**Hand-over after the visit: story and game cube**

The customer supplies talking toys to one large toy manufacturer. They want a story and game cube for children from four up, to sell beside coding robots. It is a small character with a face, and it doesn't drive. The child feeds it a game card. It speaks and shows coloured pictures on its top. The child answers by pressing the front, rear, left or right of the top, or by shaking or turning the cube. Cubes must hold together by any upright side, stand flat when joined, and notice each other.

- Volume: 30,000 a year. The manufacturer reopens the price every year, so aim at 28 euros ex works with one card, and expect to give 3% a year after that.
- Size: 72 mm each way without the card, to fit the manufacturer's existing tray. Under 200 g.
- Top: at least 40 points of light. A press must be felt, and take less than 4 N.
- Loads: a child's hand leaning on the top, 50 N; 30 N on a card pushed home, on a plug and on the volume control. Falls of 0.85 m.
- Power: eight hours of play on a charge, and full again in ten hours from any USB-C charger.
- Sound: built-in, and 3.5 mm headphones. A hand that holds the cube must not change the volume.
- Card: stays in when the cube is shaken, and comes out with less than 5 N. A bank card must not go in.
- Indoor use. EN 71-1 and EN 62115 apply, and the battery must be out of reach without a tool.

We have our own moulding, machining and assembly. Our usual suppliers cover sheet metal, castings, circuit boards, turned parts, springs, rubber, textiles, wood, printing and packaging.

## Design

The loads are small, but they arrive in awkward places. A 50 N hand lands on the very surface that has to move and light up, and a card is rammed through the middle of the cube. The 72 mm tray leaves little height for a speaker, boards, a card path, a battery and a moving top, so I start with the stack.

**What goes above what**

Speech, logic and dimmed lights need about 0.15 + 0.22 + 0.44 = 0.81 W, so eight hours take 6.5 Wh. A round 18650 cell holds that, but it is some 8 mm thicker than a flat pouch and would bring the cube to about 73.5 mm, over the limit. I take a 103450 pouch, 52 x 34.5 x 10.3 mm and 2,000 mAh. Down to 3.4 V it gives about 6.8 Wh, or 8.4 hours.

From the table up, the order is: speaker facing down, main board, reader board, card at 30 mm, cell, then the top. The feet lift the floor 1.9 mm to let the sound out. The height comes to 65.4 mm, and the width to 64 mm.

The case could be one deep shell with a floor plate. At 1 degree of draft, 60 mm of depth loses 1 mm a side, so joined cubes would meet only at one end, and the mouth would need its own slide in the mould. I split the case at 30 mm, through the middle of the mouth. Each shell then loses at most 0.6 mm a side, cubes meet at the seam, and each half of the mouth opens along the mould's pull. At 30,000 a year both shells are moulded ABS with walls of 2 to 2.1 mm, and each needs one slide: the upper for the eye holes, the lower for the ports.

**A top that is picture and button at once**

A small LCD would show finer pictures, but it puts glass under a 50 N hand and costs more than plain lights. A square of 6 x 6 lights falls short of 40, and 8 x 8 buys fifteen more than 7 x 7 for nothing that was asked. I use 49 lights at 6.7 mm pitch.

Touch sensing through the cap would fire whenever the cube is turned in the hands, and it has no click. So the whole top rocks. Cap, diffuser, light grid and LED board form one unit, with a dome switch under the middle of each edge, 20 mm out. A sprung acetal pin lifts the unit until eight flanges on the cap meet the underside of the rim. A finger on one edge tips it about the far flange. Over a switch it needs (1.6 N x 47 mm + 1.3 N x 27 mm) / 47 mm = 2.3 N.

The switches stand 0.95 mm clear of silicone bumpers, and each clicks after about 1.35 mm. The pin lands on the frame after 1 mm, so a push in the middle clicks nothing. Stops end the travel over a switch at 1.7 mm, and by then the bumper has put only about 5 N on its switch.

A 50 N push goes from the cap through the diffuser's ribs and the grid's webs to the board, then into the pin or the stops. The pin's rim has 14.3 mm² of bearing, so 50 N gives 3.5 MPa. From there the frame's deck takes the load to four bosses that stand on the lower shell's screw wells. The card carries none of it.

The cap is clear polycarbonate. Its four hooks strain 1.5 x 1.05 x 0.35 / 5.1² = 2.1% as they snap into the grid, which is more than I would ask of acrylic. The diffuser is opal polycarbonate, and the grid white ABS to throw the light upward.

**Feeding the mouth**

Edge contacts on a card would wear and meet sticky fingers. A radio tag reads through plastic, and its loop is printed on the reader board for nothing extra. The card is 39 x 60 x 1.1 mm, die-cut PVC round a bought tag. The mouth is 40 mm wide, so a 54 mm bank card stays out. Pushed home, 15 mm of card stay outside to grip.

A leaf of 0.5 mm phosphor bronze, stamped and soldered to the reader board, clicks into a slot in the middle of the card, so either end may go in first. I estimate 0.8 to 1.8 N to leave the detent. On a 4 g card, 0.8 N withstands 200 m/s², well above a child's shake.

A card rammed with 30 N meets the card guide's end wall, 1.2 mm thick, over about 22 mm and 1.4 mm above its root: 42 N mm / 5.3 mm³ = 8 MPa in ABS. The reader's loop lies 2.9 mm under the card. Ferrite under the cell keeps the cell's foil from spoiling the field.

**Sides that attract**

Clips would need a right and a wrong side. Two magnets behind each upright face, north then south all the way round, make any two faces attract. A 200 g cube on rubber feet takes about 0.2 x 9.81 x 0.7 = 1.4 N to drag, and 8 x 3 mm magnets pull with an estimated 2.8 N.

Their height matters, because the faces touch at the seam. At 22.6 mm they tip a cube with 2.8 x 7.4 = 21 N mm, while its 1.57 N weight on feet 24.4 mm out holds it with 38. EN 71-1 is strict about strong magnets that come loose, so they are glued into holders on the card guide, and the lower shell's wall shuts them in. Hall sensors on the main board notice a neighbour, and an accelerometer on the same board feels shaking and turning.

**Ports, keys and wires**

USB-C and headphone jack sit on the main board and open through the right wall. The charger takes 0.45 A, which any USB-C source can give: 2.0 / 0.45 = 4.4 hours and a tail. The two volume keys are in the floor, sunk 0.4 mm, where a palm bridges them. Pressed hard, each stops with a ring on the board, between two of its screws.

Two twelve-way ribbons join the boards. Each has a rolling loop, so that the halves can lie side by side while they are plugged. The cell has three leads and the speaker two.

**Putting it together**

Mesh, gasket, speaker and keys drop into the lower shell. The main board goes in 2.1 mm to the left, slides its ports into the wall and takes five screws.

The top half is built upside down: eye meshes, rocking unit, frame with cell and pin, bezel, card guide with magnets, reader board. Then the ribbons and the cell are plugged, the halves close, and four screws go up the wells. TPU feet snap in over the screw heads. For service the feet are pulled out and the screws undone.

**Against the note**

- Size: met, 64 x 64.3 x 65.4 mm with the bezel.
- Mass: met by estimate, 160 g.
- Lights: met, 49.
- Press: met by calculation in line with a switch, from the edge in to 10 mm from the middle: 2.3 N over a switch, and 1.6 x 20 / 10 = 3.2 N at that limit. Missed from 8 mm inward, where it takes 4 N and more; lighter domes would narrow that zone. Whether the click is felt through the silicone is to be tried on first samples.
- 50 N on the top: 3.5 MPa under the pin's rim is low against the 40 MPa or so at which ABS yields; the far smaller contact between its domed head and the board, the stops under a hand on one edge, and the frame's bending, are to be tested.
- 30 N on card, plug and key: the card's end wall is safe at 8 MPa, or 16 if a skewed card meets only one half of it, against the same 40; screws and solder joints are to be tested.
- Fall of 0.85 m: to be tested, magnets and cell above all.
- Eight hours: 8.4 by estimate, with dimmed pictures; to be tested.
- Charging within ten hours: met by calculation.
- Card held when shaken, out under 5 N: to be tested on first springs. Bank card kept out: met for a card held square; a corner can still be poked in.
- Holding by any upright side: missed while a card stands in the front or a plug in the right side. Otherwise to be tested, above all front to front, where the bezels keep the faces 0.6 mm apart and weaken the pull. A question to the buyer before release, as a no would change the card's path and the moulds: the card has to stand out to be gripped, so may the front go unjoined while a card is in, and the right side while a plug is?
- Joining flat: met by calculation; the pull is to be measured.
- Noticing a neighbour, shaking and turning: sensors are there, to be tested.
- Sound: met, a 28 mm speaker and a 3.5 mm jack.
- Volume safe from a holding hand: to be tried with children.
- Battery behind screws: met. EN 71-1 and EN 62115: to be tested.
- Price: not costed, so neither the 28 euros nor the 3% a year is shown; suppliers' prices and our own moulding and assembly times must settle both before release. Served by 49 lights rather than 64, the printed loop, ABS, and screws that form their own threads.

Weak spots that stay open: a push in the middle gets no answer, and the buyer has yet to say whether it may; one on a corner can close two switches, which the games must sort out. Bright pictures shorten the eight hours, so the games must hold the lights to 6.8 / 8 - 0.37 = 0.48 W on average. The feet's push-in and holding forces are only worked out, and the reader's tuning wants a check on the first boards.

One I don't leave to luck: the gap round the cap has no seal against spills, so a drink can reach the cell and the boards. The cell is therefore bought with its protection circuit sealed in silicone under the tape. The three boards are lacquered once they are soldered, all but the sockets, the switches, the card spring and the spots where pin, stops and keys bear. Both add to the price. The contacts in the sockets stay bare, so before release a cube must still pass a test for heat with a drink spilt over it, in play and on charge.

design.py (build123d, millimetres) builds the pieces and their assembly, and ends with product, the parts list, where each made piece names the folder of its shop programs. Its other words: bodies: what moves as one, the first standing still; joins: how the copies of a body hold; joints: a tree, each at 0 in the pose drawn; after: joints that move first; holds_by: the pair that keeps a setting, or hand, or load; stops: copies that meet at the end of a range; followers: pushed along until they touch; springs: their two ends; cables: drawn only; order: each copy with the way it comes from, and how far; show: about six seconds of the product at work; comes_out: pulls right out; bends: pressed aside as the other moves; carries: the load of its use; yearly: how many are made in a year; spec: the ratings, loads, sizes and flows of such a product; turn: leaves its place by turning; drives: what moves each axis. Part 1 of 2:

FILE: design.py
"""A story and game cube with a lit rocking top, a card mouth and magnetic faces."""

from functools import cache
from math import cos, radians, sin, tan

from build123d import *


# Case. Shells, cap, frame and card guide share one datum: the table, under the middle of the cube.
WIDTH = 64  # at the seam
CORNER = 12
EDGE = 7.5
BOTTOM = 1.9
SEAM = 30
TOP = 63.6
HEIGHT = 65.4
DRAFT = 1
REVEAL = 0.15  # shadow line at the seam
WALL = 2
LOWER_WALL = 2.1  # the sides of the lower shell, which carry the lip
RIB = 1.2
RIB_DRAFT = 0.5
SHUT_OFF = 3  # lean of the faces on which the halves of a mould slide shut
ROOT = 0.5  # round at the foot of ribs and bosses
WALL_ROOT = 0.6  # round where walls meet in the frame and the card guide
GATE_ROOM = 0.4  # more room where the stub of a gate faces another piece
GATE_W = 4  # of the upper shell's gate
GATE_X = -17  # it lies at one end of the rear wall, so that the flows meet beside the eyes
LIP_H = 2.2
LIP_T = 1
LIP_PLAY = 0.15
FLOOR = BOTTOM + WALL

# Face
EYE_X = 11
EYE_Z = 41
EYE_PITCH = 1.6
EYE_HOLE = 1.1
EYE_WALL = 1.1  # the wall is thinner behind the holes
EYE_ROWS = (".oo.", "o.oo", "oooo", ".oo.")  # the missing inner hole is the glint
MOUTH_W = 44
MOUTH_H = 6.4
MOUTH_RIM = 2
MOUTH_PROUD = 0.3
MOUTH_PLAY = 0.1
BEZEL_DEPTH = 3.7
BEZEL_FLANGE = (19, 8.8, 1.15)  # between the two front magnets
BEZEL_BACK = -WIDTH / 2 - MOUTH_PROUD + BEZEL_DEPTH

# Ports
PORT_Z = 13.7
PORT_FACE = 31.4  # 0.3 behind the outer wall, so that plugs seat fully
JACK_Y = -9.5
JACK_NOSE = 6
JACK_BORE = 3.6  # for a 3.5 mm stereo plug, IEC 60603-11
JACK_BODY = (12.6, 6.4, 6)
JACK_TABS = ((-4, 1), (-7.5, -1), (-9, 1), (-12, -1), (-12, 1))  # from the nose, and side
USB_Y = 5.5
USB_MOUTH = (8.34, 2.56)  # USB Type-C receptacle
USB_SHELL = (8.95, 3.16)  # GCT USB4085
USB_LENGTH = 9.17
USB_LEGS = (4.25, 7.63)  # from the mouth
USB_PINS = 8.61  # from the mouth to the rear row
USB_WINDOW = (9.4, 3.6)
USB_FLARE = (11, 4.4)

# Feet
FOOT_AT = 21
FOOT_D = 9.2
FOOT_H = BOTTOM + 0.6  # 0.6 lies in the shell
FOOT_TOP = 22.2  # of its stem, just under the case screw's head
STEM_BORE = 2.6
STEM_PLAY = 0.04
STEM_FLATS = 3.8  # across the tip, beside the barbs
FLATS_Z = (9.5, 12)  # they run out between these heights
BARB = 0.5
BARB_Z = 18.6  # the ledge in the screw well on which the barbs lock
BARB_CATCH = BARB_Z + 0.3  # their undersides pass the ledge before the foot is seated
BARB_W = 3
BARB_TURN = 45  # degrees, clear of the ribs on the screw wells

# Top pad
CAP = 52
CAP_CORNER = 7.5
CAP_EDGE = 1.2
CAP_GAP = 0.45
LED_COUNT = 7
LED_PITCH = 6.7
CAP_WALL = 1.4
CAP_ROOF = 1.5
LEDGE = 60  # underside of the rim
FLANGE_T = 1.2
FLANGE_OUT = 27.3
FLANGE_FROM = 7
FLANGE_RIB_AT = 17
CAP_FOOT = LEDGE - FLANGE_T
HOOK_W = 6  # at its root
HOOK_T = 1.05
HOOK_SLIT = (1.4, 3.6)  # width at its foot, and height
HOOK_WAIST = HOOK_W - 2 * HOOK_SLIT[1] * tan(radians(SHUT_OFF))  # at the foot of the cap
HOOK_BARB = 0.45
HOOK_NOSE = 1.7
GRID = 48.2
GRID_CORNER = 5.6
GRID_WEB = 1.05
GRID_FOOT = 57.6
DIFFUSER = 48.7
DIFFUSER_T = 1.4
DIFFUSER_Z = HEIGHT - CAP_ROOF - DIFFUSER_T
PIXEL = (5.9, 0.9, 0.2)  # the square field over each light, between ribs: side, corner and depth
SPOT = (2.6, 0.25)  # the dish in its middle, where the diffuser is thinnest and brightest
GRID_H = DIFFUSER_Z - GRID_FOOT
GRID_EAR = (10, 1.1)
GRID_SCREW_AT = 2.5 * LED_PITCH
HOOK_CATCH = GRID_FOOT - 0.3  # latches with cap, diffuser and grid all at their limits
BOARD_T = 1.2
LED_BOARD = 48
LED_BOARD_Z = GRID_FOOT - BOARD_T
# A finger on one edge tips the pad about its far flange. That edge's switch clicks after 1.35 of its 1.7 mm;
# the pivot lands at 1 mm, so no other switch comes nearer to its click than 0.35.
PAD_DIP = 1  # of the middle, until the pivot lands on the deck
PAD_ROCK = 2  # degrees, until the edge meets its stops

# Dome switches and pivot
SWITCH = 5.1
SWITCH_H = 1.5
SWITCH_TRAVEL = 0.25
SWITCH_AT = 20
PAD_FREE = 0.95
POST_D = 2.2
BUMPER_D = 3.6
BUMPER_SKIRT = 1.6
BUMPER_ROOF = 0.8
BUMPER_NOSE = (1.9, 1.2)
BUMPER_H = BUMPER_SKIRT + BUMPER_ROOF + BUMPER_NOSE[1]
BUMPER_Z = LED_BOARD_Z - SWITCH_H - PAD_FREE - BUMPER_H
POST_TOP = BUMPER_Z + BUMPER_SKIRT
STOP_OUT = 22.5
STOP_AT = 11  # to each side of a post, on bare board
STOP = (4, 1.5)
STOP_TOP = LED_BOARD_Z - PAD_DIP - STOP_OUT * tan(radians(PAD_ROCK))
PIN_D = 5.8
PIN_BORE = 3.6
PIN_ROOF = 1.8
PIN_CROWN = 10  # radius
SOCKET_TOP = 53.2
SPRING_D = 3.2
SPRING_WIRE = 0.3
SPRING_FREE = 11
SPRING_GRIP = 0.08  # each end coil sits this tight, so that pin and spring stay on the upturned frame

# Screws
SCREW_D = 1.7
SCREW_L = 6
PAD_SCREW_L = 5
PILOT = 1.35
SCREW_CLEAR = 2
BOSS_D = 3.6
CASE_SCREW_D = 2.2
CASE_SCREW_L = 8
CASE_PILOT = 1.75
CASE_BOSS_D = 4.6
CASE_SCREW_X = 22.6  # beside the card's path
WELL_BORE = 4.7
WELL_D = 7.4
WELL_TOP = 26
WELL_ROOF = 1.6
WELL_SEAT = WELL_TOP - WELL_ROOF
FRAME_SCREW_AT = 25.5
READER_SCREW_X = 23.6
MAIN_SCREWS = ((18, -0.5), (-12, -24), (-15, 12), (15, 12), (0, 25))  # each volume key lies between two of them

# Frame and cell
DECK = 58.6
DECK_TOP = 46.8
DECK_T = 1.6
DECK_Z = DECK_TOP - DECK_T
PIN_Z = DECK_TOP + PAD_DIP
PIN_H = LED_BOARD_Z - PIN_Z
PIN_SHOULDER = PIN_H - (PIN_D / 2)**2 / (2 * PIN_CROWN)  # where the crown begins
SPRING_FITTED = LED_BOARD_Z - PIN_ROOF - DECK_TOP
CELL = (34.5, 52, 10.3)  # a 103450 pack, over its protection circuit and tape
CELL_SHIELD = (33, 48)
FERRITE_T = 0.2
CUSHION = (32, 9, 1.8)
CUSHION_CORNER = 1
CUSHION_FITTED = 1.2  # the two take up packs of 51 to 53 mm
LEAD_X = -2.4
LEAD_WAY = (5.4, 5.5)
CRADLE_W = 38.8
CRADLE_Z = 31.6  # its underside is the roof of the card channel
POCKET = (36, 12.5)  # at the rear edge of the deck; at the front the cell has 1 mm to swell
POCKET_CORNER = 1.3
POCKET_Z = 32.85
POCKET_END = CELL[1] / 2 + CUSHION_FITTED
CRADLE_REAR = POCKET_END - 0.2
CELL_Z = POCKET_Z + DECK / 2 * tan(radians(RIB_DRAFT)) + FERRITE_T
CELL_PAD = (24, 16, 2, 2)

# Magnets, north out and then south out on each face. Two cubes touch at their seams and cling with 2.8 N;
# the magnets lie just under the seam, and tip a cube with 21 N mm where its weight holds it with 38.
MAGNET_D = 8
MAGNET_T = 3
MAGNET_AT = 13.5
MAGNET_Z = 22.6
MAGNET_BACK = 26.4
MAGNET_PLAY = 0.05
HOLDER_W = 10.3
HOLDER_T = 1.3
TOE_W = 3.2  # at its top
TOE_TOP = MAGNET_Z - MAGNET_D / 2 - MAGNET_PLAY
STRAP_RELIEF = 0.1  # for glue

CARD_W = 39
CARD_L = 60  # 15 stay outside, for thumb and finger
CARD_CORNER = 3
CARD_SLOT = (7, 3)  # in the middle, so that the card clicks home either way round
SLOT_CORNER = 0.5
CARD_FACE_T = 0.5
INLAY_T = 0.1
CARD_T = 2 * CARD_FACE_T + INLAY_T
CARD_TRAVEL = 45
CARD_END = -WIDTH / 2 - MOUTH_PROUD + CARD_TRAVEL
CARD_Y = CARD_END - CARD_L / 2
CARD_Z = SEAM - CARD_T / 2
CHANNEL_W = 39.8
RAIL_T = 1.5
RAIL_CORNER = 1  # inside, where a rail turns into the end wall
RUNNER_X = 9.5
GUIDE_Z = 27.4
GUIDE_T = 1.2
GUIDE_TOP = GUIDE_Z + GUIDE_T
GUIDE_OUT = -BEZEL_BACK - 0.2
LEAF_W = 5
LEAF_T = 0.5
LEAF_RUNS = (4, 17, 2.9, 4.2)  # foot, arm, catch and lead-in, along the middle of the strip
LEAF_ANGLES = (5.5, 35, -25)  # of the arm, the catch and the lead-in to the foot
LEAF_BEND = 1.5
LEAF_HOLE = 1.5
LEAF_HOLE_Y = 1.7
LEAF_Y = 6.5
EAR_D = 6.2
READER_T = 1
READER_TOP = 26.6
READER_Z = READER_TOP - READER_T
READER = (34, 49)
LOOP = (31, 22)
LOOP_Y = -11.3
DETECTOR = (4.8, 4.2, 4.4)
DETECTOR_Y = CARD_END + 2.8
DETECTOR_TRAVEL = 1.2

# Main board, speaker and volume keys
MAIN_TOP = 11.8
MAIN_Z = MAIN_TOP - BOARD_T
MAIN_X = (-27, 29.3)
MAIN_Y = 28.5
MAIN_WAIST_X = (-16.2, 18.4)  # between the screw wells
MAIN_WAIST_Y = 16.7
MAIN_SHIFT = 2.1  # the board slides this far to put its ports through the wall
SPEAKER_D = 28
SPEAKER_H = 5
SPEAKER_Y = -5
GRILLE_HOLE = 2
GRILLE_PITCH = 3.2
MESH_T = 0.3
EYE_MESH_D = 9
GASKET_BORE = 22
SPEAKER_PAD_D = 12
FOAM_T = 1
FOAM_FITTED = 0.7
SPEAKER_Z = FLOOR + MESH_T + FOAM_FITTED
KEY_X = 7
KEY_Y = 19.5
KEY_D = 8
KEY_SEAT = 6
KEY_SUNK = 0.4  # so that neither a holding hand nor a toy under the cube presses it
KEY_FREE = 0.2
KEY_TRAVEL = 0.95  # the switch clicks at 0.6, and its bumper takes the rest
KEY_RING = (10.4, 12.6)  # the switch has room in it while the board slides home
KEY_BUMPER_Z = MAIN_Z - SWITCH_H - KEY_FREE - BUMPER_H

# Sockets and leads
RIBBON_WAYS = 12
RIBBON_PITCH = 0.5
RIBBON_T = 0.3
RIBBON_STIFF = 6  # length of its stiffened ends
RIBBON_IN = 3
TOP_RIBBON_X = 5
READER_RIBBON_X = -8.5
RIBBON_MOUTH = 4.4  # from the socket's origin
RIBBON_SOCKET_H = 2
RIBBON_SLOT_Z = 0.8
LED_SOCKET_Y = 7
MAIN_SOCKET_Y = 19.3  # these two open to the front, over the free board
READER_SOCKET_Y = 13
CELL_SOCKET = (15, 20.3)
SPEAKER_SOCKET = (8, -23.5)
PH = dict(ways=3, pitch=2, size=(7.9, 4.5, 6), offset=-0.55, mated=8)  # JST PH
ZH = dict(ways=2, pitch=1.5, size=(4.5, 3.5, 4.5), offset=-0.45, mated=5.6)  # JST ZH

SIDES = (0, 90, 180, 270)
QUARTERS = ((1, 1), (-1, 1), (-1, -1), (1, -1))
CASE_SCREWS = [(sx * CASE_SCREW_X, sy * FOOT_AT) for sx, sy in QUARTERS]
READER_SCREWS = [(-READER_SCREW_X, 0), (READER_SCREW_X, 0)]
GRID_SCREWS = [(sx * GRID_SCREW_AT, sy * GRID_SCREW_AT) for sx, sy in QUARTERS]
LIGHTS = [((column - LED_COUNT // 2) * LED_PITCH, (row - LED_COUNT // 2) * LED_PITCH) for row in range(LED_COUNT) for column in range(LED_COUNT)]
KEYS = [(-KEY_X, KEY_Y), (KEY_X, KEY_Y)]
EYE_HOLES = [(side * EYE_X + (column - 1.5) * EYE_PITCH, EYE_Z + (1.5 - row) * EYE_PITCH)
             for side in (-1, 1) for row, line in enumerate(EYE_ROWS) for column, mark in enumerate(line) if mark == "o"]
HOLDERS = [Rot(0, 0, side) * Pos(0, along) for side in SIDES for along in (-MAGNET_AT, MAGNET_AT)]
ON_BASE = (Align.CENTER, Align.CENTER, Align.MIN)
FACE_DOWN = Rot(0, 180, 0)
OUTWARD = (Align.MIN, Align.CENTER)


def level(z):
    return Plane.XY.offset(z)


def lean(height, angle=RIB_DRAFT):
    return height * tan(radians(angle))


def half_width(z):
    """From the middle to the outside of a flat wall at height z."""
    return WIDTH / 2 - lean(abs(z - SEAM), DRAFT)


def well_radius(z):
    """Of the bore of a screw well at height z. It narrows faster above the ledge for the barbs, where its wall is slotted."""
    return WELL_BORE / 2 + lean(WELL_SEAT - max(z, BARB_Z), SHUT_OFF) + lean(max(BARB_Z - z, 0))


def roots(builder, z):
    """The edges round the foot of all that stands on a plate's face at height z."""
    face = builder.faces().filter_by(Plane.XY).filter_by_position(Axis.Z, z - 0.01, z + 0.01).sort_by(SortBy.AREA)[-1]
    return face.inner_wires().edges()


@cache
def skin(end, inset=0):
    """The solid form of a shell from the seam to its closed end, less an inset all round."""
    with BuildPart() as form:
        with BuildSketch(level(SEAM)):
            RectangleRounded(WIDTH - 2 * inset, WIDTH - 2 * inset, CORNER - inset)
        extrude(amount=abs(end - SEAM) - inset, taper=DRAFT)
        fillet(form.edges().group_by(Axis.Z)[-1], EDGE - inset)
        if end < SEAM:
            mirror(about=level(SEAM), mode=Mode.REPLACE)
    return form.part


def pilot_hole(d, depth):
    """A cored hole for a thread-forming screw, with draft and a lead-in; it runs up from z = 0."""
    with BuildPart() as hole:
        with BuildSketch(Plane.XZ):
            Polygon((0, 0), (d / 2 + 0.3, 0), (d / 2, 0.3), (d / 2 - lean(depth), depth), (0, depth), align=None)
        revolve(axis=Axis.Z)
    return hole.part


@cache
def mouth_notch():
    """The seat of the bezel, half in each shell."""
    with BuildPart() as notch:
        with BuildSketch(Plane.XZ.offset(-BEZEL_BACK)):
            with Locations((0, SEAM)):
                SlotOverall(MOUTH_W + 2 * MOUTH_PLAY, MOUTH_H + 2 * MOUTH_PLAY)
        extrude(amount=BEZEL_DEPTH + 1)
    return notch.part


@cache
def rim_relief():
    """A recess in the rim of the lower shell, outside its lip, which takes the stub of the upper shell's gate."""
    with BuildPart() as relief:
        with BuildSketch(level(SEAM)):
            with Locations((GATE_X, WIDTH / 2 - LOWER_WALL + LIP_T)):
                Rectangle(GATE_W + 1, WALL, align=(Align.CENTER, Align.MIN))
        extrude(amount=-GATE_ROOM, taper=SHUT_OFF)
    return relief.part


@cache
def eye_holes(length=2 * WALL):
    with BuildPart() as holes:
        with BuildSketch(Plane.XZ.offset(half_width(EYE_Z) - WALL - 0.5)):
            with Locations(EYE_HOLES):
                Circle(EYE_HOLE / 2)
        extrude(amount=length)
    return holes.part


@cache
def port_holes():
    """Jack and USB windows in the right wall, flared toward the outside."""
    inside, outside = half_width(PORT_Z) - WALL - 0.3, half_width(PORT_Z) + 0.1
    with BuildPart() as holes:
        with BuildSketch(Plane.YZ.offset(inside)):
            with Locations((JACK_Y, PORT_Z)):
                Circle(JACK_NOSE / 2 + 0.2)
            with Locations((USB_Y, PORT_Z)):
                RectangleRounded(*USB_WINDOW, 1.4)
        extrude(amount=outside - inside)
        with BuildSketch(Plane.YZ.offset(outside - 0.6)):
            with Locations((USB_Y, PORT_Z)):
                RectangleRounded(*USB_WINDOW, 1.4)
        with BuildSketch(Plane.YZ.offset(outside)):
            with Locations((USB_Y, PORT_Z)):
                RectangleRounded(*USB_FLARE, 1.4)
        loft()
        with Locations(Plane.YZ.offset(outside - 0.3) * Pos(JACK_Y, PORT_Z)):
            Cone(JACK_NOSE / 2 + 0.2, JACK_NOSE / 2 + 0.35, 0.3, align=ON_BASE)
    return holes.part


@cache
def make_upper_shell():
    opening = CAP + 2 * CAP_GAP
    with BuildPart() as shell:
        add(skin(TOP))
        # Opening for the cap, with a soft rim
        with BuildSketch(level(LEDGE)):
            RectangleRounded(opening, opening, CAP_CORNER + CAP_GAP)
        extrude(amount=TOP - LEDGE + 1, taper=-DRAFT, mode=Mode.SUBTRACT)
        fillet([e for e in shell.edges(Select.NEW) if e.center().Z > TOP - 1], 0.4)
        # Hollow, up to the ledge that stops the cap
        add(skin(TOP, WALL).split(level(LEDGE), Keep.BOTTOM), mode=Mode.SUBTRACT)
        # Rebate for the lower shell's lip
        lip = LOWER_WALL - LIP_T - LIP_PLAY
        with BuildSketch(level(SEAM)):
            RectangleRounded(WIDTH - 2 * lip, WIDTH - 2 * lip, CORNER - lip)
        extrude(amount=LIP_H, taper=DRAFT, mode=Mode.SUBTRACT)
        split(bisect_by=level(SEAM + REVEAL))
        # Ribs that guide the cap's flanges
        with BuildSketch(level(LEDGE)):
            with PolarLocations(opening / 2 + 0.15, 4):
                with GridLocations(0, 2 * FLANGE_RIB_AT, 1, 2):
                    Rectangle(3.6, RIB, align=OUTWARD)
        extrude(amount=-4 * FLANGE_T, taper=RIB_DRAFT)
        # Corner bosses for the frame
        corners = PolarLocations(FRAME_SCREW_AT * 2**0.5, 4, start_angle=45)
        with BuildSketch(level(LEDGE)):
            with corners:
                Circle(BOSS_D / 2 + 0.1)
                Rectangle(2.3, BOSS_D + 0.2, align=OUTWARD)
        extrude(amount=DECK_TOP - LEDGE, taper=RIB_DRAFT)
        with Locations([Pos(sx * FRAME_SCREW_AT, sy * FRAME_SCREW_AT, DECK_TOP) for sx, sy in QUARTERS]):
            add(pilot_hole(PILOT, LEDGE - DECK_TOP - 1.8), mode=Mode.SUBTRACT)
        # Seats for the eye meshes, open to the seam for the core
        with BuildSketch(Plane(Pos(0, EYE_WALL - WIDTH / 2, SEAM) * Rot(90 - DRAFT, 0, 0))):
            with GridLocations(2 * EYE_X, 0, 2, 1):
                with Locations((0, EYE_Z - SEAM)):
                    Circle(EYE_MESH_D / 2 + 0.2)
                Trapezoid(EYE_MESH_D + 0.4 + 2 * lean(EYE_Z - SEAM, DRAFT), EYE_Z - SEAM, 90 - DRAFT, align=(Align.CENTER, Align.MIN))
        extrude(amount=-WALL, mode=Mode.SUBTRACT)
        add(mouth_notch(), mode=Mode.SUBTRACT)
        add(eye_holes(), mode=Mode.SUBTRACT)
    return shell.part


@cache
def floor_openings():
    """Screw wells, foot seats, key holes and the speaker's grille."""
    with BuildPart() as openings:
        for foot, top in ((BOTTOM, BARB_Z), (BARB_Z, WELL_SEAT)):
            with Locations([Pos(x, y, foot) for x, y in CASE_SCREWS]):
                Cone(well_radius(foot), well_radius(top), top - foot, align=ON_BASE)
        with Locations([Pos(x, y, BOTTOM) for x, y in CASE_SCREWS]):
            Cylinder(CASE_SCREW_D / 2 + 0.15, WELL_TOP - BOTTOM, align=ON_BASE)
        with Locations([Pos(sx * FOOT_AT, sy * FOOT_AT, BOTTOM) for sx, sy in QUARTERS]):
            Cylinder(FOOT_D / 2 + 0.1, FOOT_H - BOTTOM, align=ON_BASE)
        with Locations([Pos(x, y, BOTTOM) for x, y in KEYS]):
            Cone(KEY_D / 2 + 0.3, KEY_D / 2 + 0.2, KEY_SEAT - BOTTOM, align=ON_BASE)
        with BuildSketch(level(BOTTOM)):
            with Locations((0, SPEAKER_Y)):
                Circle(GRILLE_HOLE / 2)
                for ring in (1, 2, 3):
                    with PolarLocations(ring * GRILLE_PITCH, 6 * ring):
                        Circle(GRILLE_HOLE / 2)
        extrude(amount=WALL)
    return openings.part


@cache
def barb_slots():
    """Two short slots in the top of a screw well; the barbs of its foot lock on their ledges."""
    with BuildPart() as slots:
        with BuildSketch(level(WELL_TOP + 1)):
            Rectangle(WELL_D + 1.8, BARB_W + 0.3 + 2 * lean(WELL_TOP + 1 - BARB_Z), rotation=BARB_TURN)
        extrude(amount=BARB_Z - WELL_TOP - 1, taper=RIB_DRAFT)
        with Locations((0, 0, WELL_SEAT)):
            Cylinder(WELL_BORE / 2, 2 * WELL_ROOF, align=ON_BASE, mode=Mode.SUBTRACT)
    return slots.part


@cache
def make_lower_shell():
    root = FLOOR - 0.6
    with BuildPart() as ties:
        # Ribs from each screw well to the two walls beside it
        with BuildSketch(level(root)):
            for sx, sy in QUARTERS:
                with Locations((sx * (CASE_SCREW_X + 5.5), sy * FOOT_AT)):
                    Rectangle(6, RIB + 0.1)
                with Locations((sx * CASE_SCREW_X, sy * (FOOT_AT + 6.5))):
                    Rectangle(RIB + 0.1, 8)
        extrude(amount=WELL_TOP - 3 - root, taper=RIB_DRAFT)
        add(skin(BOTTOM, WALL / 2), mode=Mode.INTERSECT)
    with BuildPart() as shell:
        add(skin(BOTTOM))
        # Lip
        lip = LOWER_WALL - LIP_T
        with BuildSketch(level(SEAM)):
            RectangleRounded(WIDTH - 2 * lip, WIDTH - 2 * lip, CORNER - lip)
        extrude(amount=LIP_H, taper=DRAFT)
        chamfer(shell.edges().group_by(Axis.Z)[-1], 0.15, 0.3)
        with Locations((0, -WIDTH / 2, SEAM)):
            Box(MOUTH_W + 2, 4 * WALL, LIP_H, align=ON_BASE, mode=Mode.SUBTRACT)
        # Hollow
        add(skin(FLOOR - LOWER_WALL, LOWER_WALL), mode=Mode.SUBTRACT)
        with BuildSketch(level(SEAM)):
            RectangleRounded(WIDTH - 2 * LOWER_WALL, WIDTH - 2 * LOWER_WALL, CORNER - LOWER_WALL)
        extrude(amount=LIP_H, mode=Mode.SUBTRACT)
        # Screw wells, board bosses and key collars
        with Locations([Pos(x, y, root) for x, y in CASE_SCREWS]):
            Cone(WELL_D / 2 + lean(WELL_TOP - root), WELL_D / 2, WELL_TOP - root, align=ON_BASE)
        add(ties.part)
        with Locations([Pos(x, y, root) for x, y in MAIN_SCREWS]):
            Cone(BOSS_D / 2 + lean(MAIN_Z - root, DRAFT), BOSS_D / 2, MAIN_Z - root, align=ON_BASE)
        fillet(shell.edges(Select.NEW), ROOT)
        with Locations([Pos(x, y, MAIN_Z) * FACE_DOWN for x, y in MAIN_SCREWS]):
            add(pilot_hole(PILOT, MAIN_Z - FLOOR), mode=Mode.SUBTRACT)
        with Locations([Pos(x, y, root) for x, y in KEYS]):
            Cylinder(KEY_D / 2 + 0.3 + RIB, KEY_SEAT - root, align=ON_BASE)
        # Ring seat for the speaker
        with BuildSketch(level(FLOOR)):
            with Locations((0, SPEAKER_Y)):
                Circle(SPEAKER_D / 2 + 0.15 + RIB)
                Circle(SPEAKER_D / 2 + 0.15, mode=Mode.SUBTRACT)
        extrude(amount=2.6)
        chamfer(shell.edges(Select.LAST).filter_by(GeomType.CIRCLE).group_by(Axis.Z)[-1].sort_by(SortBy.RADIUS)[0], 0.4)
        add(floor_openings(), mode=Mode.SUBTRACT)
        with Locations(CASE_SCREWS):
            add(barb_slots(), mode=Mode.SUBTRACT)
        add(rim_relief(), mode=Mode.SUBTRACT)
        add(mouth_notch(), mode=Mode.SUBTRACT)
        add(port_holes(), mode=Mode.SUBTRACT)
    return shell.part


@cache
def make_mouth_bezel():
    """Lies on its back: z points out of the cube."""
    with BuildPart() as bezel:
        with BuildSketch():
            SlotOverall(MOUTH_W, MOUTH_H)
        extrude(amount=BEZEL_DEPTH)
        fillet(bezel.edges().group_by(Axis.Z)[-1], 0.5)
        # Flange, trapped between the walls and the frame
        with BuildSketch():
            RectangleRounded(*BEZEL_FLANGE[:2], 0.8)
        extrude(amount=BEZEL_FLANGE[2])
        with BuildSketch():
            SlotOverall(MOUTH_W - 2 * MOUTH_RIM, MOUTH_H - 2 * MOUTH_RIM)
        extrude(amount=BEZEL_DEPTH, mode=Mode.SUBTRACT)
        fillet(bezel.faces().sort_by(Axis.Z)[-1].inner_wires()[0].edges(), 1.3)
    return bezel.part


@cache
def make_foot():
    """Built round its stem, which stands off centre, in the screw well; the barbs lie along x."""
    root, neck, nose = (well_radius(z) - STEM_PLAY for z in (FOOT_H, BARB_Z, FOOT_TOP - 1))
    with BuildPart() as barbs:
        with BuildSketch(Plane.XZ):
            Polygon((nose - 0.5, BARB_CATCH), (neck + BARB, BARB_CATCH), (neck + BARB, BARB_CATCH + 1), (nose - 0.5, FOOT_TOP - 0.2), align=None)
        revolve(axis=Axis.Z)
        Box(FOOT_D, BARB_W, FOOT_TOP, align=ON_BASE, mode=Mode.INTERSECT)
    with BuildPart() as foot:
        with PolarLocations(CASE_SCREW_X - FOOT_AT, 1, start_angle=180 - BARB_TURN):
            Cone(FOOT_D / 2 - 0.4, FOOT_D / 2, FOOT_H, align=ON_BASE)
        fillet(foot.edges().group_by(Axis.Z)[0], 0.8)
        # Hollow stem, with two barbs that lock in the slots of the well
        with BuildSketch(Plane.XZ):
            Polygon((STEM_BORE / 2 - lean(FOOT_TOP - FOOT_H), FOOT_H), (root, FOOT_H), (neck, BARB_Z), (nose, FOOT_TOP - 1),
                    (nose - 0.4, FOOT_TOP), (STEM_BORE / 2, FOOT_TOP), align=None)
        revolve(axis=Axis.Z)
        add(barbs.part)
        # Two flats give the stem room to go oval while the well presses its barbs in
        with BuildSketch(Plane.YZ):
            Polygon((STEM_FLATS / 2, FOOT_TOP), (STEM_FLATS / 2 + lean(FOOT_TOP - FLATS_Z[1]), FLATS_Z[1]), (root, FLATS_Z[0]), (root, FOOT_TOP), align=None)
            mirror(about=Plane.YZ)
        extrude(amount=root, both=True, mode=Mode.SUBTRACT)
    return foot.part


@cache
def cap_room():
    """The hollow of the cap, and the slits and reliefs that let its hooks bend."""
    with BuildPart() as room:
        with BuildSketch(level(CAP_FOOT)):
            RectangleRounded(CAP - 2 * CAP_WALL, CAP - 2 * CAP_WALL, CAP_CORNER - CAP_WALL)
        extrude(amount=HEIGHT - CAP_ROOF - CAP_FOOT, taper=DRAFT)
        fillet(room.edges().group_by(Axis.Z)[-1], 0.4)
        with BuildSketch(level(CAP_FOOT)):
            with PolarLocations(CAP / 2 - CAP_WALL / 2, 4):
                with GridLocations(0, HOOK_WAIST + HOOK_SLIT[0], 1, 2):
                    Rectangle(CAP_WALL + 1, HOOK_SLIT[0])
        extrude(amount=HOOK_SLIT[1], taper=SHUT_OFF)
        with BuildSketch(level(CAP_FOOT)):
            with PolarLocations(CAP / 2 - HOOK_T - 0.5, 4):
                Rectangle(1, HOOK_W + HOOK_SLIT[0])
        extrude(amount=HOOK_SLIT[1], taper=DRAFT)
    return room.part


@cache
def make_top_cap():
    face, back, tip = CAP / 2, CAP / 2 - HOOK_T, HOOK_CATCH - HOOK_NOSE
    flange = FLANGE_RIB_AT - RIB / 2 - 0.2 - FLANGE_FROM
    with BuildPart() as hook:
        with BuildSketch(Plane.XZ):
            Polygon((back, CAP_FOOT), (back + 0.05, tip), (face - 0.2, tip), (face + HOOK_BARB, HOOK_CATCH - 0.4),
                    (face + HOOK_BARB, HOOK_CATCH), (face, HOOK_CATCH), (face, CAP_FOOT), align=None)
        extrude(amount=HOOK_WAIST / 2, both=True)
        draft(hook.faces().filter_by(Axis.Y), level(CAP_FOOT), -SHUT_OFF)
    with BuildPart() as cap:
        with BuildSketch(level(CAP_FOOT)):
            RectangleRounded(CAP, CAP, CAP_CORNER)
        extrude(amount=HEIGHT - CAP_FOOT, taper=DRAFT)
        fillet(cap.edges().group_by(Axis.Z)[-1], CAP_EDGE)
        # Flanges under the rim
        with BuildSketch(level(CAP_FOOT)):
            with PolarLocations(FLANGE_OUT - 1, 4):
                with GridLocations(0, 2 * FLANGE_FROM + flange, 1, 2):
                    RectangleRounded(2, flange, 0.4)
        extrude(amount=FLANGE_T)
        add(cap_room(), mode=Mode.SUBTRACT)
        # Hooks that snap through the ears of the light grid
        with PolarLocations(0, 4):
            add(hook.part)
    return cap.part


@cache
def make_diffuser():
    """An opal plate, shut in between the cap and the light grid. It touches the cap with the ribs between its fields."""
    (side, corner, sunk), (across, deep) = PIXEL, SPOT
    ball = across**2 / (8 * deep) + deep / 2
    with BuildPart() as plate:
        with BuildSketch():
            RectangleRounded(DIFFUSER, DIFFUSER, CAP_CORNER - (CAP - DIFFUSER) / 2)
            # The rear edge stands back from the cap's wall, for the stub of the gate; the corners locate the plate
            split(bisect_by=Plane.ZX.offset(DIFFUSER / 2 - GATE_ROOM), keep=Keep.BOTTOM)
        extrude(amount=DIFFUSER_T, taper=DRAFT)
        chamfer(plate.edges().group_by(Axis.Z)[-1], 0.3)
        with BuildSketch(level(DIFFUSER_T)):
            with Locations(LIGHTS):
                RectangleRounded(side, side, corner)
            RectangleRounded(GRID - RIB, GRID - RIB, GRID_CORNER - RIB / 2, mode=Mode.INTERSECT)
        extrude(amount=-sunk, mode=Mode.SUBTRACT)
        with Locations([Pos(x, y, DIFFUSER_T - sunk - deep) for x, y in LIGHTS]):
            Sphere(ball, align=ON_BASE, mode=Mode.SUBTRACT)
    return plate.part


def light_cell(corner=0.5):
    """The room over one light, widest at the top; one of its corners may be rounder."""
    with BuildPart() as cell:
        with BuildSketch(level(GRID_H)) as plan:
            Rectangle(LED_PITCH - GRID_WEB, LED_PITCH - GRID_WEB)
            *others, outermost = plan.vertices().sort_by(lambda v: v.X + v.Y)
            fillet(outermost, corner)
            fillet(others, 0.5)
        extrude(amount=-GRID_H)
        draft(cell.faces().filter_by(Axis.Z, reverse=True), level(GRID_H), -DRAFT)
    return cell.part


@cache
def make_light_grid():
    plain, rounder = light_cell(), light_cell(GRID_CORNER - RIB)
    last = max(LIGHTS)[0]
    with BuildPart() as grid:
        with BuildSketch():
            RectangleRounded(GRID, GRID, GRID_CORNER)
        extrude(amount=GRID_H, taper=RIB_DRAFT)
        # One cell to each light
        with Locations([(x, y) for x, y in LIGHTS if min(abs(x), abs(y)) < last]):
            add(plain, mode=Mode.SUBTRACT)
        with PolarLocations(0, 4):
            with Locations((last, last)):
                add(rounder, mode=Mode.SUBTRACT)
        # Screw bosses where webs cross
        with Locations(GRID_SCREWS):
            Cone(BOSS_D / 2, BOSS_D / 2 - lean(GRID_H, DRAFT), GRID_H, align=ON_BASE)
            add(pilot_hole(PILOT, GRID_H), mode=Mode.SUBTRACT)
        # Ears for the cap's hooks
        with BuildSketch():
            with PolarLocations(GRID / 2 - 0.6, 4):
                RectangleRounded(FLANGE_OUT - GRID / 2 + 0.6, GRID_EAR[0], 0.5, align=OUTWARD)
            with PolarLocations(GRID / 2, 4):
                Rectangle(CAP / 2 + 0.1 - GRID / 2, HOOK_W + 0.3, align=OUTWARD, mode=Mode.SUBTRACT)
        extrude(amount=GRID_EAR[1])
    return grid.part


@cache
def cell_pocket():
    """The room for the cell, open to the rear."""
    with BuildPart() as pocket:
        with BuildSketch(Plane.XZ.offset(-DECK / 2)):
            with Locations((0, POCKET_Z + POCKET[1] / 2)):
                RectangleRounded(*POCKET, POCKET_CORNER)
        extrude(amount=DECK / 2 + POCKET_END, taper=RIB_DRAFT)
        fillet(pocket.faces().sort_by(Axis.Y)[0].edges(), WALL_ROOT)
    return pocket.part


@cache
def deck_bores():
    """The hollows of the frame's long bosses, from above."""
    with BuildPart() as bores:
        for places, foot, d in ((CASE_SCREWS, WELL_TOP + CASE_SCREW_L, 2.2), (READER_SCREWS, READER_Z + SCREW_L + 2, 1.6)):
            with Locations([Pos(x, y, foot) for x, y in places]):
                Cone(d / 2, d / 2 + lean(DECK_TOP - foot), DECK_TOP - foot, align=ON_BASE)
    return bores.part


def deck_outline():
    """With a fork at each corner and a way for the ribbon."""
    with BuildSketch(level(DECK_Z)) as outline:
        RectangleRounded(DECK, DECK, CORNER - (WIDTH - DECK) / 2)
        with PolarLocations(FRAME_SCREW_AT * 2**0.5 + 2, 4, start_angle=45):
            SlotCenterToCenter(4, SCREW_CLEAR, mode=Mode.SUBTRACT)
        with Locations((TOP_RIBBON_X, DECK / 2)):
            RectangleRounded(RIBBON_WAYS * RIBBON_PITCH + 1.2, 3, 0.8, mode=Mode.SUBTRACT)
    return outline.sketch


@cache
def make_frame():
    """Deck, cell cradle and bosses in one moulding."""
    front = BEZEL_BACK + 0.05
    bosses = ((CASE_SCREWS, WELL_TOP, CASE_BOSS_D, CASE_PILOT), (READER_SCREWS, READER_TOP + GUIDE_T, BOSS_D, PILOT))
    peg = SPRING_D / 2 - SPRING_WIRE + SPRING_GRIP / 2
    with BuildPart() as ribs:
        with BuildSketch(level(DECK_TOP)):
            with PolarLocations(PIN_D / 2 + 0.5, 4):
                Rectangle(SWITCH_AT - PIN_D / 2 - 0.5, RIB + 0.1, align=OUTWARD)
        extrude(amount=SOCKET_TOP - DECK_TOP, taper=RIB_DRAFT)
        with BuildSketch(Plane.XZ):
            Polygon((0, DECK_TOP), (SWITCH_AT + 1, DECK_TOP), (SWITCH_AT + 1, BUMPER_Z - 0.6), (0, SOCKET_TOP), align=None)
        revolve(axis=Axis.Z, mode=Mode.INTERSECT)
    with BuildPart() as cradle:
        extrude(deck_outline(), amount=DECK_T)
        with BuildSketch(level(DECK_Z)):
            with Locations((0, (front + CRADLE_REAR) / 2)):
                RectangleRounded(CRADLE_W, CRADLE_REAR - front, 1)
        extrude(amount=CRADLE_Z - DECK_Z, taper=RIB_DRAFT)
        fillet(roots(cradle, DECK_Z), WALL_ROOT)
    with BuildPart() as frame:
        extrude(deck_outline(), amount=DECK_T)
        # Bosses for the case and reader screws
        for places, foot, d, _ in bosses:
            with Locations([Pos(x, y, foot) for x, y in places]):
                Cone(d / 2, d / 2 + lean(DECK_Z - foot), DECK_Z - foot, align=ON_BASE)
        fillet(roots(frame, DECK_Z), WALL_ROOT)
        # Cradle for the cell, and a tie from it to each boss
        add(cradle.part)
        with BuildSketch(level(DECK_Z)):
            for x, y in CASE_SCREWS + READER_SCREWS:
                with Locations((x * 20.2 / abs(x), y)):
                    Rectangle(4.4, RIB + 0.2)
        extrude(amount=CRADLE_Z + 0.5 - DECK_Z, taper=RIB_DRAFT)
        for places, foot, _, pilot in bosses:
            with Locations([Pos(x, y, foot) for x, y in places]):
                add(pilot_hole(pilot, CASE_SCREW_L + 1), mode=Mode.SUBTRACT)
        add(cell_pocket(), mode=Mode.SUBTRACT)
        # Runners over the card, ramped at the front
        ride = CARD_Z + CARD_T + 0.02
        with BuildSketch(Plane.YZ.offset(-RUNNER_X), Plane.YZ.offset(RUNNER_X)):
            Polygon((front + 0.5, CRADLE_Z), (front + 4, ride), (CARD_END - 0.3, ride), (CARD_END - 0.3, CRADLE_Z), align=None)
        extrude(amount=RIB / 2, both=True)
        # Socket for the pivot pin. Under each switch a post, and a rib to it that carries the pivot over the cell
        high = SOCKET_TOP - DECK_TOP
        add(ribs.part)
        with Locations(Pos(0, 0, DECK_TOP)):
            Cone(PIN_D / 2 + 1.5, PIN_D / 2 + 1.5 - lean(high, DRAFT), high, align=ON_BASE)
            with PolarLocations(SWITCH_AT, 4):
                Cone(POST_D / 2 + lean(POST_TOP - DECK_TOP, DRAFT), POST_D / 2, POST_TOP - DECK_TOP, align=ON_BASE)
        # Two hard stops under each edge of the pad
        with BuildSketch(level(DECK_TOP)):
            with PolarLocations(STOP_OUT - STOP[0] / 2, 4):
                with GridLocations(0, 2 * STOP_AT, 1, 2):
                    RectangleRounded(*STOP, 0.4)
        extrude(amount=STOP_TOP - DECK_TOP, taper=RIB_DRAFT)
        fillet(roots(frame, DECK_TOP), ROOT)
        add(deck_bores(), mode=Mode.SUBTRACT)
        # The socket's bore, with a peg that grips the pin's spring
        with Locations(Pos(0, 0, DECK_TOP)):
            Cone(PIN_D / 2 + 0.1, PIN_D / 2 + 0.1 + lean(high), high, align=ON_BASE, mode=Mode.SUBTRACT)
        chamfer(frame.edges(Select.LAST).filter_by(GeomType.CIRCLE).sort_by(Axis.Z)[-1], 0.3)
        with BuildSketch(Plane.XZ.shift_origin((0, 0, DECK_TOP))):
            Polygon((0, 0), (peg, 0), (peg, 2 * SPRING_WIRE), (peg - 0.35, 1.6), (0, 1.6), align=None)
        revolve(axis=Axis.Z)
    return frame.part

def toe_width(z):
    """Of a magnet holder's strap and toe at height z, and of the slot over them."""
    return TOE_W + 2 * lean(z - TOE_TOP, SHUT_OFF)


@cache
def toe_way():
    """The slot over the toe of a magnet holder, by which the mould reaches it."""
    with BuildPart() as way:
        with BuildSketch(level(TOE_TOP)):
            with Locations((MAGNET_BACK - STRAP_RELIEF, 0)):
                Rectangle(MAGNET_T, TOE_W, align=OUTWARD)
        extrude(amount=GUIDE_TOP + WALL_ROOT - TOE_TOP)
        draft(way.faces().filter_by(Axis.Z, reverse=True).sort_by(Axis.X)[1:], level(TOE_TOP), -SHUT_OFF)
        draft(way.faces().sort_by(Axis.X)[0], level(TOE_TOP), -RIB_DRAFT)
    return way.part


@cache
def magnet_holder():
    """An arch with a strap and a toe, on the +x side. The magnet goes in from outside, and the shell's wall shuts it in."""
    seat, back = MAGNET_D / 2 + MAGNET_PLAY, MAGNET_BACK - HOLDER_T
    with BuildPart() as holder:
        with BuildSketch(level(GUIDE_Z)):
            with Locations((back, 0)):
                Rectangle(GUIDE_OUT - back, toe_width(GUIDE_Z), align=OUTWARD)
        extrude(amount=TOE_TOP - RIB - GUIDE_Z)
        for axis, angle in ((Axis.Y, SHUT_OFF), (Axis.X, RIB_DRAFT)):
            draft(holder.faces().filter_by(axis), level(GUIDE_Z), -angle)
        with BuildSketch(level(GUIDE_Z)) as plan:
            with Locations((back, 0)):
                Rectangle(GUIDE_OUT - back, HOLDER_W, align=OUTWARD)
            fillet(plan.vertices().group_by(Axis.X)[0], 1)
        extrude(amount=MAGNET_Z - 1 - GUIDE_Z, taper=RIB_DRAFT)
        with BuildSketch(Plane(Pos(MAGNET_BACK - lean(seat), 0, MAGNET_Z) * Rot(0, RIB_DRAFT, 0) * Plane.YZ.location)):
            Circle(seat)
            split(bisect_by=Plane.ZX)
            Rectangle(2 * seat, seat / 2, align=(Align.CENTER, Align.MAX))
        extrude(amount=MAGNET_T, mode=Mode.SUBTRACT)
    return holder.part


@cache
def make_card_guide():
    """Floor, rails and end wall of the card channel, with the rear wall of the cell's pocket and the magnet holders."""
    half, window = CHANNEL_W / 2, CASE_BOSS_D + 0.7
    rail = half + RAIL_T
    cell_top = CELL_Z + CELL[2]
    slot, end = toe_width(GUIDE_TOP) / 2 + 0.1, CELL[0] / 2 + 0.5
    panels = [(-end, -MAGNET_AT - slot), (-MAGNET_AT + slot, LEAD_X - LEAD_WAY[0] / 2), (LEAD_X + LEAD_WAY[0] / 2, MAGNET_AT - slot), (MAGNET_AT + slot, end)]
    backed = WIDTH / 2 - LOWER_WALL - 0.3 - POCKET_END
    with BuildPart() as guide:
        # A plate for the floor, cut to its outline once the roots of the rails and holders are rounded
        with Locations((0, 0, GUIDE_Z)):
            Box(WIDTH, WIDTH, GUIDE_T, align=ON_BASE)
        # Rails from the bezel to the end wall. The frame's bosses fill their gap, and each length has a lead-in.
        before, behind = -FOOT_AT - window / 2 - 0.1, -FOOT_AT + window / 2 + 0.1
        with BuildSketch(level(GUIDE_TOP)) as rails:
            Polygon((half + 0.3, -GUIDE_OUT), (rail, -GUIDE_OUT), (rail, before), (half, before), (half, 1.5 - GUIDE_OUT), align=None)
            Polygon((half + 0.55, behind), (rail, behind), (rail, CARD_END + RIB), (5.5, CARD_END + RIB),
                    (5.5, CARD_END), (half, CARD_END), (half, behind + 4), align=None)
            for corner, radius in (((half, CARD_END), RAIL_CORNER), ((rail, CARD_END + RIB), RAIL_CORNER + RIB)):
                fillet(rails.vertices().sort_by_distance(corner)[0], radius)
            mirror(about=Plane.YZ)
        extrude(amount=CRADLE_Z - 0.1 - GUIDE_TOP, taper=DRAFT)
        fillet(roots(guide, GUIDE_TOP), WALL_ROOT)
        # Magnet holders, two to each face
        with Locations(HOLDERS):
            add(magnet_holder())
        fillet(roots(guide, GUIDE_Z), WALL_ROOT)
        # Outline of the floor, with windows for the card spring and the detector, and a notch for the cell's leads
        with BuildSketch(level(GUIDE_Z)):
            RectangleRounded(2 * (rail + WALL_ROOT + 0.2), 2 * GUIDE_OUT, 0.5)
            Rectangle(2 * GUIDE_OUT, 2 * MAGNET_AT + HOLDER_W)
            with Locations(CASE_SCREWS):
                RectangleRounded(window, window, 1, mode=Mode.SUBTRACT)
            with Locations((0, LEAF_Y - LEAF_RUNS[0])):
                RectangleRounded(LEAF_W + 1, sum(LEAF_RUNS[1:]) + 0.5, 0.5, align=(Align.CENTER, Align.MAX), mode=Mode.SUBTRACT)
            with Locations((0, DETECTOR_Y - 1)):
                RectangleRounded(DETECTOR[0] + 3.6, DETECTOR[1] + 3, 0.5, mode=Mode.SUBTRACT)
            with Locations((LEAD_X, GUIDE_OUT)):
                RectangleRounded(LEAD_WAY[0] - 1, 3, 1, mode=Mode.SUBTRACT)
        extrude(amount=GUIDE_Z, both=True, mode=Mode.INTERSECT)
        # Runners under the card
        ride = CARD_Z - 0.4
        with BuildSketch(Plane.YZ.offset(-RUNNER_X), Plane.YZ.offset(RUNNER_X)):
            Polygon((0.4 - GUIDE_OUT, GUIDE_TOP), (CARD_END, GUIDE_TOP), (CARD_END, ride), (4 - GUIDE_OUT, ride), align=None)
        extrude(amount=RIB / 2, both=True)
        # Ears that cup the frame's bosses, and pads for the reader board
        with BuildSketch(level(READER_TOP)):
            with Locations(READER_SCREWS):
                Circle(EAR_D / 2)
            with GridLocations(READER[0] - 4, READER[1] - 3, 2, 2):
                Circle(1)
        extrude(amount=GUIDE_Z - READER_TOP)
        with Locations([Pos(x, y, GUIDE_TOP) for x, y in READER_SCREWS]):
            CounterBoreHole(SCREW_CLEAR / 2, BOSS_D / 2 + 0.1, GUIDE_Z - READER_TOP, GUIDE_TOP - READER_TOP)
        # A pad that holds the heel of the card spring down
        with Locations((0, LEAF_Y, READER_TOP + LEAF_T)):
            Box(LEAF_W, LEAF_RUNS[0] - 1, GUIDE_Z - READER_TOP, align=(Align.CENTER, Align.MAX, Align.MIN))
        # Slots over the toes of the magnet holders
        with Locations(HOLDERS):
            add(toe_way(), mode=Mode.SUBTRACT)
        # A wall behind the whole end of the cell, with ribs that pass a knock on to the shell, and a lead-in for the cushion
        with BuildSketch(level(GUIDE_Z)):
            for left, right in panels:
                with Locations((left, POCKET_END)):
                    Rectangle(right - left, RIB, align=Align.MIN)
                    Rectangle(RIB + 0.1, backed, align=Align.MIN)
                with Locations((right, POCKET_END)):
                    Rectangle(RIB + 0.1, backed, align=(Align.MAX, Align.MIN))
        extrude(amount=cell_top - GUIDE_Z, taper=RIB_DRAFT)
        fillet(guide.edges(Select.NEW).filter_by(Axis.X).group_by(Axis.Y)[0], WALL_ROOT)
        with BuildSketch(Plane.YZ):
            Polygon((POCKET_END, cell_top - 1.5), (POCKET_END + 0.7, cell_top), (POCKET_END, cell_top), align=None)
        extrude(amount=CELL[0], both=True, mode=Mode.SUBTRACT)
    return guide.part


@cache
def make_card_spring():
    """A leaf, soldered to the reader board. It presses the card against the frame's runners with 1.5 N, and its crest clicks
    into the card's slot and holds it there with 0.8 to 1.8 N. Its tip lies sunk in the guide's floor. Drawn free."""
    corners = [(0, LEAF_T / 2)]
    for run, angle in zip(LEAF_RUNS, (0, *LEAF_ANGLES)):
        corners.append((corners[-1][0] + run * cos(radians(angle)), corners[-1][1] + run * sin(radians(angle))))
    with BuildPart() as leaf:
        with BuildSketch(Plane.YZ):
            with BuildLine():
                FilletPolyline(corners, radius=LEAF_BEND + LEAF_T / 2)
            trace(line_width=LEAF_T)
        extrude(amount=LEAF_W / 2, both=True)
        with Locations((0, LEAF_HOLE_Y, LEAF_T)):
            Hole(LEAF_HOLE / 2)
    return leaf.part


@cache
def make_switch_bumper():
    """A cap stretched over a post. It gives at about 10 N/mm, so its switch has clicked before the pad or key meets its stop."""
    bore, shoulder, (nose, high) = POST_D / 2 - 0.12, BUMPER_SKIRT + BUMPER_ROOF, BUMPER_NOSE
    with BuildPart() as bumper:
        with BuildSketch(Plane.XZ):
            Polygon((0, BUMPER_SKIRT), (bore, BUMPER_SKIRT), (bore, 0.3), (bore + 0.25, 0), (BUMPER_D / 2, 0), (BUMPER_D / 2 - 0.1, shoulder),
                    (nose / 2, shoulder), (nose / 2 - 0.05, shoulder + high), (0, shoulder + high), align=None)
        revolve(axis=Axis.Z)
    return bumper.part


@cache
def make_pivot_pin():
    """A cup that grips the spring's upper end, with a crown for the pad to rock on. It narrows from its shoulder
    to the rim that lands on the deck."""
    rim, roof, grip = PIN_D / 2 - lean(PIN_SHOULDER), PIN_H - PIN_ROOF, (SPRING_D - SPRING_GRIP) / 2
    shoulder = (PIN_D / 2, PIN_SHOULDER)
    with BuildPart() as pin:
        with BuildSketch(Plane.XZ):
            with BuildLine():
                Polyline((0, PIN_H), (0, roof), (grip, roof), (grip, roof - 2 * SPRING_WIRE), (PIN_BORE / 2, roof - 1.4),
                         (PIN_BORE / 2 + lean(roof), 0), (rim, 0), shoulder)
                TangentArc((0, PIN_H), shoulder, tangent=(1, 0))
            make_face()
        revolve(axis=Axis.Z)
    return pin.part


@cache
def make_pivot_spring():
    """It lifts the pad with 1.2 N, five times its weight."""
    with BuildPart() as spring:
        with BuildSketch():
            Circle(SPRING_D / 2)
            Circle(SPRING_D / 2 - SPRING_WIRE, mode=Mode.SUBTRACT)
        extrude(amount=SPRING_FITTED)
    return spring.part


@cache
def make_volume_key():
    """A cup with a flange, a post for its bumper, and a ring that stops on the board round the switch; z = 0 is the flange's seat."""
    face, ring = KEY_SEAT - BOTTOM - KEY_SUNK, MAIN_Z - KEY_TRAVEL - KEY_SEAT
    post = KEY_BUMPER_Z + BUMPER_SKIRT - KEY_SEAT + face - 1.4
    bore, rim = KEY_RING[0] / 2, KEY_RING[1] / 2
    with BuildPart() as key:
        with Locations((0, 0, -face)):
            Cone(KEY_D / 2 - lean(face), KEY_D / 2, face, align=ON_BASE)
        fillet(key.edges().group_by(Axis.Z)[0], 0.6)
        Cone(rim, rim - lean(ring, DRAFT), ring, align=ON_BASE)
        with Locations((0, 0, 1)):
            Cone(bore - lean(ring, DRAFT), bore, ring - 1, align=ON_BASE, mode=Mode.SUBTRACT)
        with Locations((0, 0, 1.4 - face)):
            Cone(KEY_D / 2 - 1.25, KEY_D / 2 - 1.15, face - 0.4, align=ON_BASE, mode=Mode.SUBTRACT)
            Cone(POST_D / 2 + lean(post, DRAFT), POST_D / 2, post, align=ON_BASE)
    return key.part


def led_board_outline():
    with BuildSketch() as outline:
        RectangleRounded(LED_BOARD, LED_BOARD, GRID_CORNER)
    return outline.sketch


def main_board_outline():
    """A cross that clears the screw wells, notched for the jack and the speaker's leads."""
    with BuildSketch() as outline:
        with Locations((sum(MAIN_X) / 2, 0)):
            Rectangle(MAIN_X[1] - MAIN_X[0], 2 * MAIN_WAIST_Y)
        with Locations((sum(MAIN_WAIST_X) / 2, 0)):
            Rectangle(MAIN_WAIST_X[1] - MAIN_WAIST_X[0], 2 * MAIN_Y)
        with Locations((MAIN_X[1], JACK_Y)):
            Rectangle(2 * JACK_BODY[0] + 0.8, JACK_BODY[1] + 0.4, mode=Mode.SUBTRACT)
        with Locations((0, -MAIN_Y)):
            Rectangle(6, 6, mode=Mode.SUBTRACT)
        fillet(outline.vertices(), 1)
    return outline.sketch


def reader_board_outline():
    with BuildSketch() as outline:
        Rectangle(*READER)
        Rectangle(2 * READER_SCREW_X + EAR_D, 7)
        fillet(outline.vertices(), 1.5)
    return outline.sketch


def bare_board(outline, thickness, screws):
    with BuildPart() as board:
        extrude(outline, amount=thickness)
        with Locations(screws):
            Hole(SCREW_CLEAR / 2)
    return board.part


@cache
def make_led_board():
    return bare_board(led_board_outline(), BOARD_T, GRID_SCREWS)


@cache
def make_main_board():
    return bare_board(main_board_outline(), BOARD_T, MAIN_SCREWS)


@cache
def make_reader_board():
    return bare_board(reader_board_outline(), READER_T, READER_SCREWS)


def disc(d, thickness, bore=0):
    with BuildPart() as piece:
        with BuildSketch():
            Circle(d / 2)
            if bore:
                Circle(bore / 2, mode=Mode.SUBTRACT)
        extrude(amount=thickness)
    return piece.part


def sheet(width, length, thickness, corner):
    with BuildPart() as piece:
        with BuildSketch():
            RectangleRounded(width, length, corner)
        extrude(amount=thickness)
    return piece.part


def make_eye_mesh():
    return disc(EYE_MESH_D, MESH_T)


def make_speaker_mesh():
    return disc(SPEAKER_D, MESH_T)


def make_speaker_gasket():
    return disc(SPEAKER_D, FOAM_T, GASKET_BORE)


def make_speaker_pad():
    return disc(SPEAKER_PAD_D, FOAM_T)


def make_cell_pad():
    return sheet(*CELL_PAD)


def make_cell_cushion():
    """Foam over each end of the cell, with a notch for the leads."""
    width, height, thickness = CUSHION
    with BuildPart() as cushion:
        with BuildSketch() as plan:
            Rectangle(width, height)
            with Locations((LEAD_X, -height / 2)):
                Rectangle(LEAD_WAY[0], 2 * LEAD_WAY[1], mode=Mode.SUBTRACT)
            fillet(plan.vertices(), CUSHION_CORNER)
        extrude(amount=thickness)
    return cushion.part


def card_layer(thickness):
    with BuildPart() as layer:
        with BuildSketch():
            RectangleRounded(CARD_W, CARD_L, CARD_CORNER)
            RectangleRounded(*CARD_SLOT, SLOT_CORNER, mode=Mode.SUBTRACT)
        extrude(amount=thickness)
    return layer.part


def make_card_face():
    return card_layer(CARD_FACE_T)


# Bought parts


def make_card_inlay():
    return card_layer(INLAY_T)


def make_ferrite_sheet():
    return sheet(LOOP[0] + 1, LOOP[1] + 1, FERRITE_T, 1)


def make_cell_shield():
    """Ferrite under the cell's foil, which would else take a third off the inductance of the card's loop."""
    return sheet(*CELL_SHIELD, FERRITE_T, 1)


def make_cell():
    """The pouch, with its protection circuit taped to the rear end."""
    with BuildPart() as cell:
        Box(*CELL, align=ON_BASE)
        fillet(cell.edges().filter_by(Axis.Y), 2)
        with Locations((0, CELL[1] / 2, CELL[2])):
            Box(CELL[0], 7, 4, mode=Mode.SUBTRACT)
    return cell.part


def make_speaker():
    """Face down: rim, diaphragm, basket, magnet pot and two solder tags, as one solid."""
    r = SPEAKER_D / 2
    with BuildPart() as speaker:
        with BuildSketch(Plane.XZ):
            Polygon((0, 0.5), (4, 0.7), (6, 1.2), (r - 2.5, 0.6), (r - 2, 0), (r, 0), (r, 2), (r - 4, 2.2),
                    (8, 3), (7.5, SPEAKER_H), (0, SPEAKER_H), align=None)
        revolve(axis=Axis.Z)
        with Locations((-1.5, 2 - r, 2), (1.5, 2 - r, 2)):
            Box(2, 2.4, 0.6, align=ON_BASE)
    return speaker.part


def make_magnet():
    with BuildPart() as magnet:
        Cylinder(MAGNET_D / 2, MAGNET_T, align=ON_BASE)
        chamfer(magnet.edges().filter_by(GeomType.CIRCLE), 0.2)
    return magnet.part


def tapping_screw(d, length):
    head, high = round(1.9 * d, 1), round(0.83 * d, 1)
    with BuildPart() as screw:
        with BuildSketch(Plane.XZ):
            Polygon((0, -length), (0.1 * d, -length), (d / 2, 0.8 * d - length), (d / 2, 0), (head / 2, 0),
                    (head / 2, 0.58 * high), (head / 3, high), (0, high), align=None)
        revolve(axis=Axis.Z)
        with BuildSketch(level(high)):
            Rectangle(head / 2, d / 5)
            Rectangle(d / 5, head / 2)
        extrude(amount=-high / 2, mode=Mode.SUBTRACT)
    return screw.part


def make_board_screw():
    return tapping_screw(SCREW_D, SCREW_L)


def make_pad_screw():
    return tapping_screw(SCREW_D, PAD_SCREW_L)


def make_case_screw():
    return tapping_screw(CASE_SCREW_D, CASE_SCREW_L)


def make_switch_body():
    with BuildPart() as body:
        with BuildSketch():
            RectangleRounded(SWITCH, SWITCH, 0.8)
        extrude(amount=1.15)
        with GridLocations(5.6, 3.75, 2, 2):
            Box(1.6, 0.5, 0.2, align=ON_BASE)
        with Locations((0, 0, 1.15)):
            Hole(1.05, 0.3 + SWITCH_TRAVEL)
    return body.part


def make_switch_button():
    with BuildPart() as button:
        with Locations((0, 0, 0.85)):
            Cylinder(1, SWITCH_H - 0.85, align=ON_BASE)
    return button.part


def make_detector_body():
    with BuildPart() as body:
        Box(*DETECTOR, align=ON_BASE)
        with GridLocations(DETECTOR[0] + 1, 0, 2, 1):
            Box(1.2, 1, 0.2, align=ON_BASE)
        with Locations((0, -0.5, SEAM - READER_TOP)):
            Box(1.7, DETECTOR[1] - 1, 1.3, mode=Mode.SUBTRACT)
    return body.part


def make_detector_plunger():
    with BuildPart() as plunger:
        with Locations((0, CARD_END - DETECTOR_Y, SEAM - READER_TOP)):
            Box(1.6, 3.7, 1.2, align=(Align.CENTER, Align.MIN, Align.CENTER))
    return plunger.part


def make_usb_socket():
    """USB Type-C receptacle; its mouth is at z = 0 and opens toward +z."""
    with BuildPart() as socket:
        with BuildSketch():
            RectangleRounded(*USB_SHELL, 1.3)
        extrude(amount=-USB_LENGTH)
        with BuildSketch():
            RectangleRounded(*USB_MOUTH, 1.1)
        extrude(amount=-6.2, mode=Mode.SUBTRACT)
        with BuildSketch(level(-6.2)):
            Rectangle(6.69, 0.7)
        extrude(amount=4.7)
        # Shell legs, down to the board
        with Locations([(sx * (USB_SHELL[0] - 0.3) / 2, MAIN_TOP - PORT_Z, -at) for sx in (-1, 1) for at in USB_LEGS]):
            Box(0.3, PORT_Z - MAIN_TOP, 1, align=(Align.CENTER, Align.MIN, Align.CENTER))
    return socket.part


def make_headphone_jack():
    nose = PORT_FACE - MAIN_X[1]
    with BuildPart() as jack:
        with BuildSketch():
            Circle(JACK_NOSE / 2)
        extrude(amount=-nose)
        chamfer(jack.edges().group_by(Axis.Z)[-1], 0.2)
        with BuildSketch(level(-nose)):
            Rectangle(*JACK_BODY[1:])
        extrude(amount=-JACK_BODY[0])
        with Locations([(side * (JACK_BODY[1] / 2 + 0.9), MAIN_TOP - PORT_Z + 0.15, at) for at, side in JACK_TABS]):
            Box(2.2, 0.3, 1.2)
        CounterSinkHole(JACK_BORE / 2, JACK_BORE / 2 + 0.4, 14.2, counter_sink_angle=90)
    return jack.part


def make_ribbon_socket():
    """Flip-lock socket for a flat cable that enters from +y."""
    with BuildPart() as socket:
        with Locations((0, RIBBON_MOUTH, 0)):
            Box(9.1, 5.6, RIBBON_SOCKET_H, align=(Align.CENTER, Align.MAX, Align.MIN))
        with Locations((0, RIBBON_MOUTH, RIBBON_SLOT_Z)):
            Box((RIBBON_WAYS + 1) * RIBBON_PITCH + 0.1, 2 * RIBBON_IN, RIBBON_T + 0.2, mode=Mode.SUBTRACT)
        with Locations((0, -1.7, 0)):
            with GridLocations(RIBBON_PITCH, 0, RIBBON_WAYS, 1):
                Box(0.2, 1.2, 0.2, align=ON_BASE)
    return socket.part
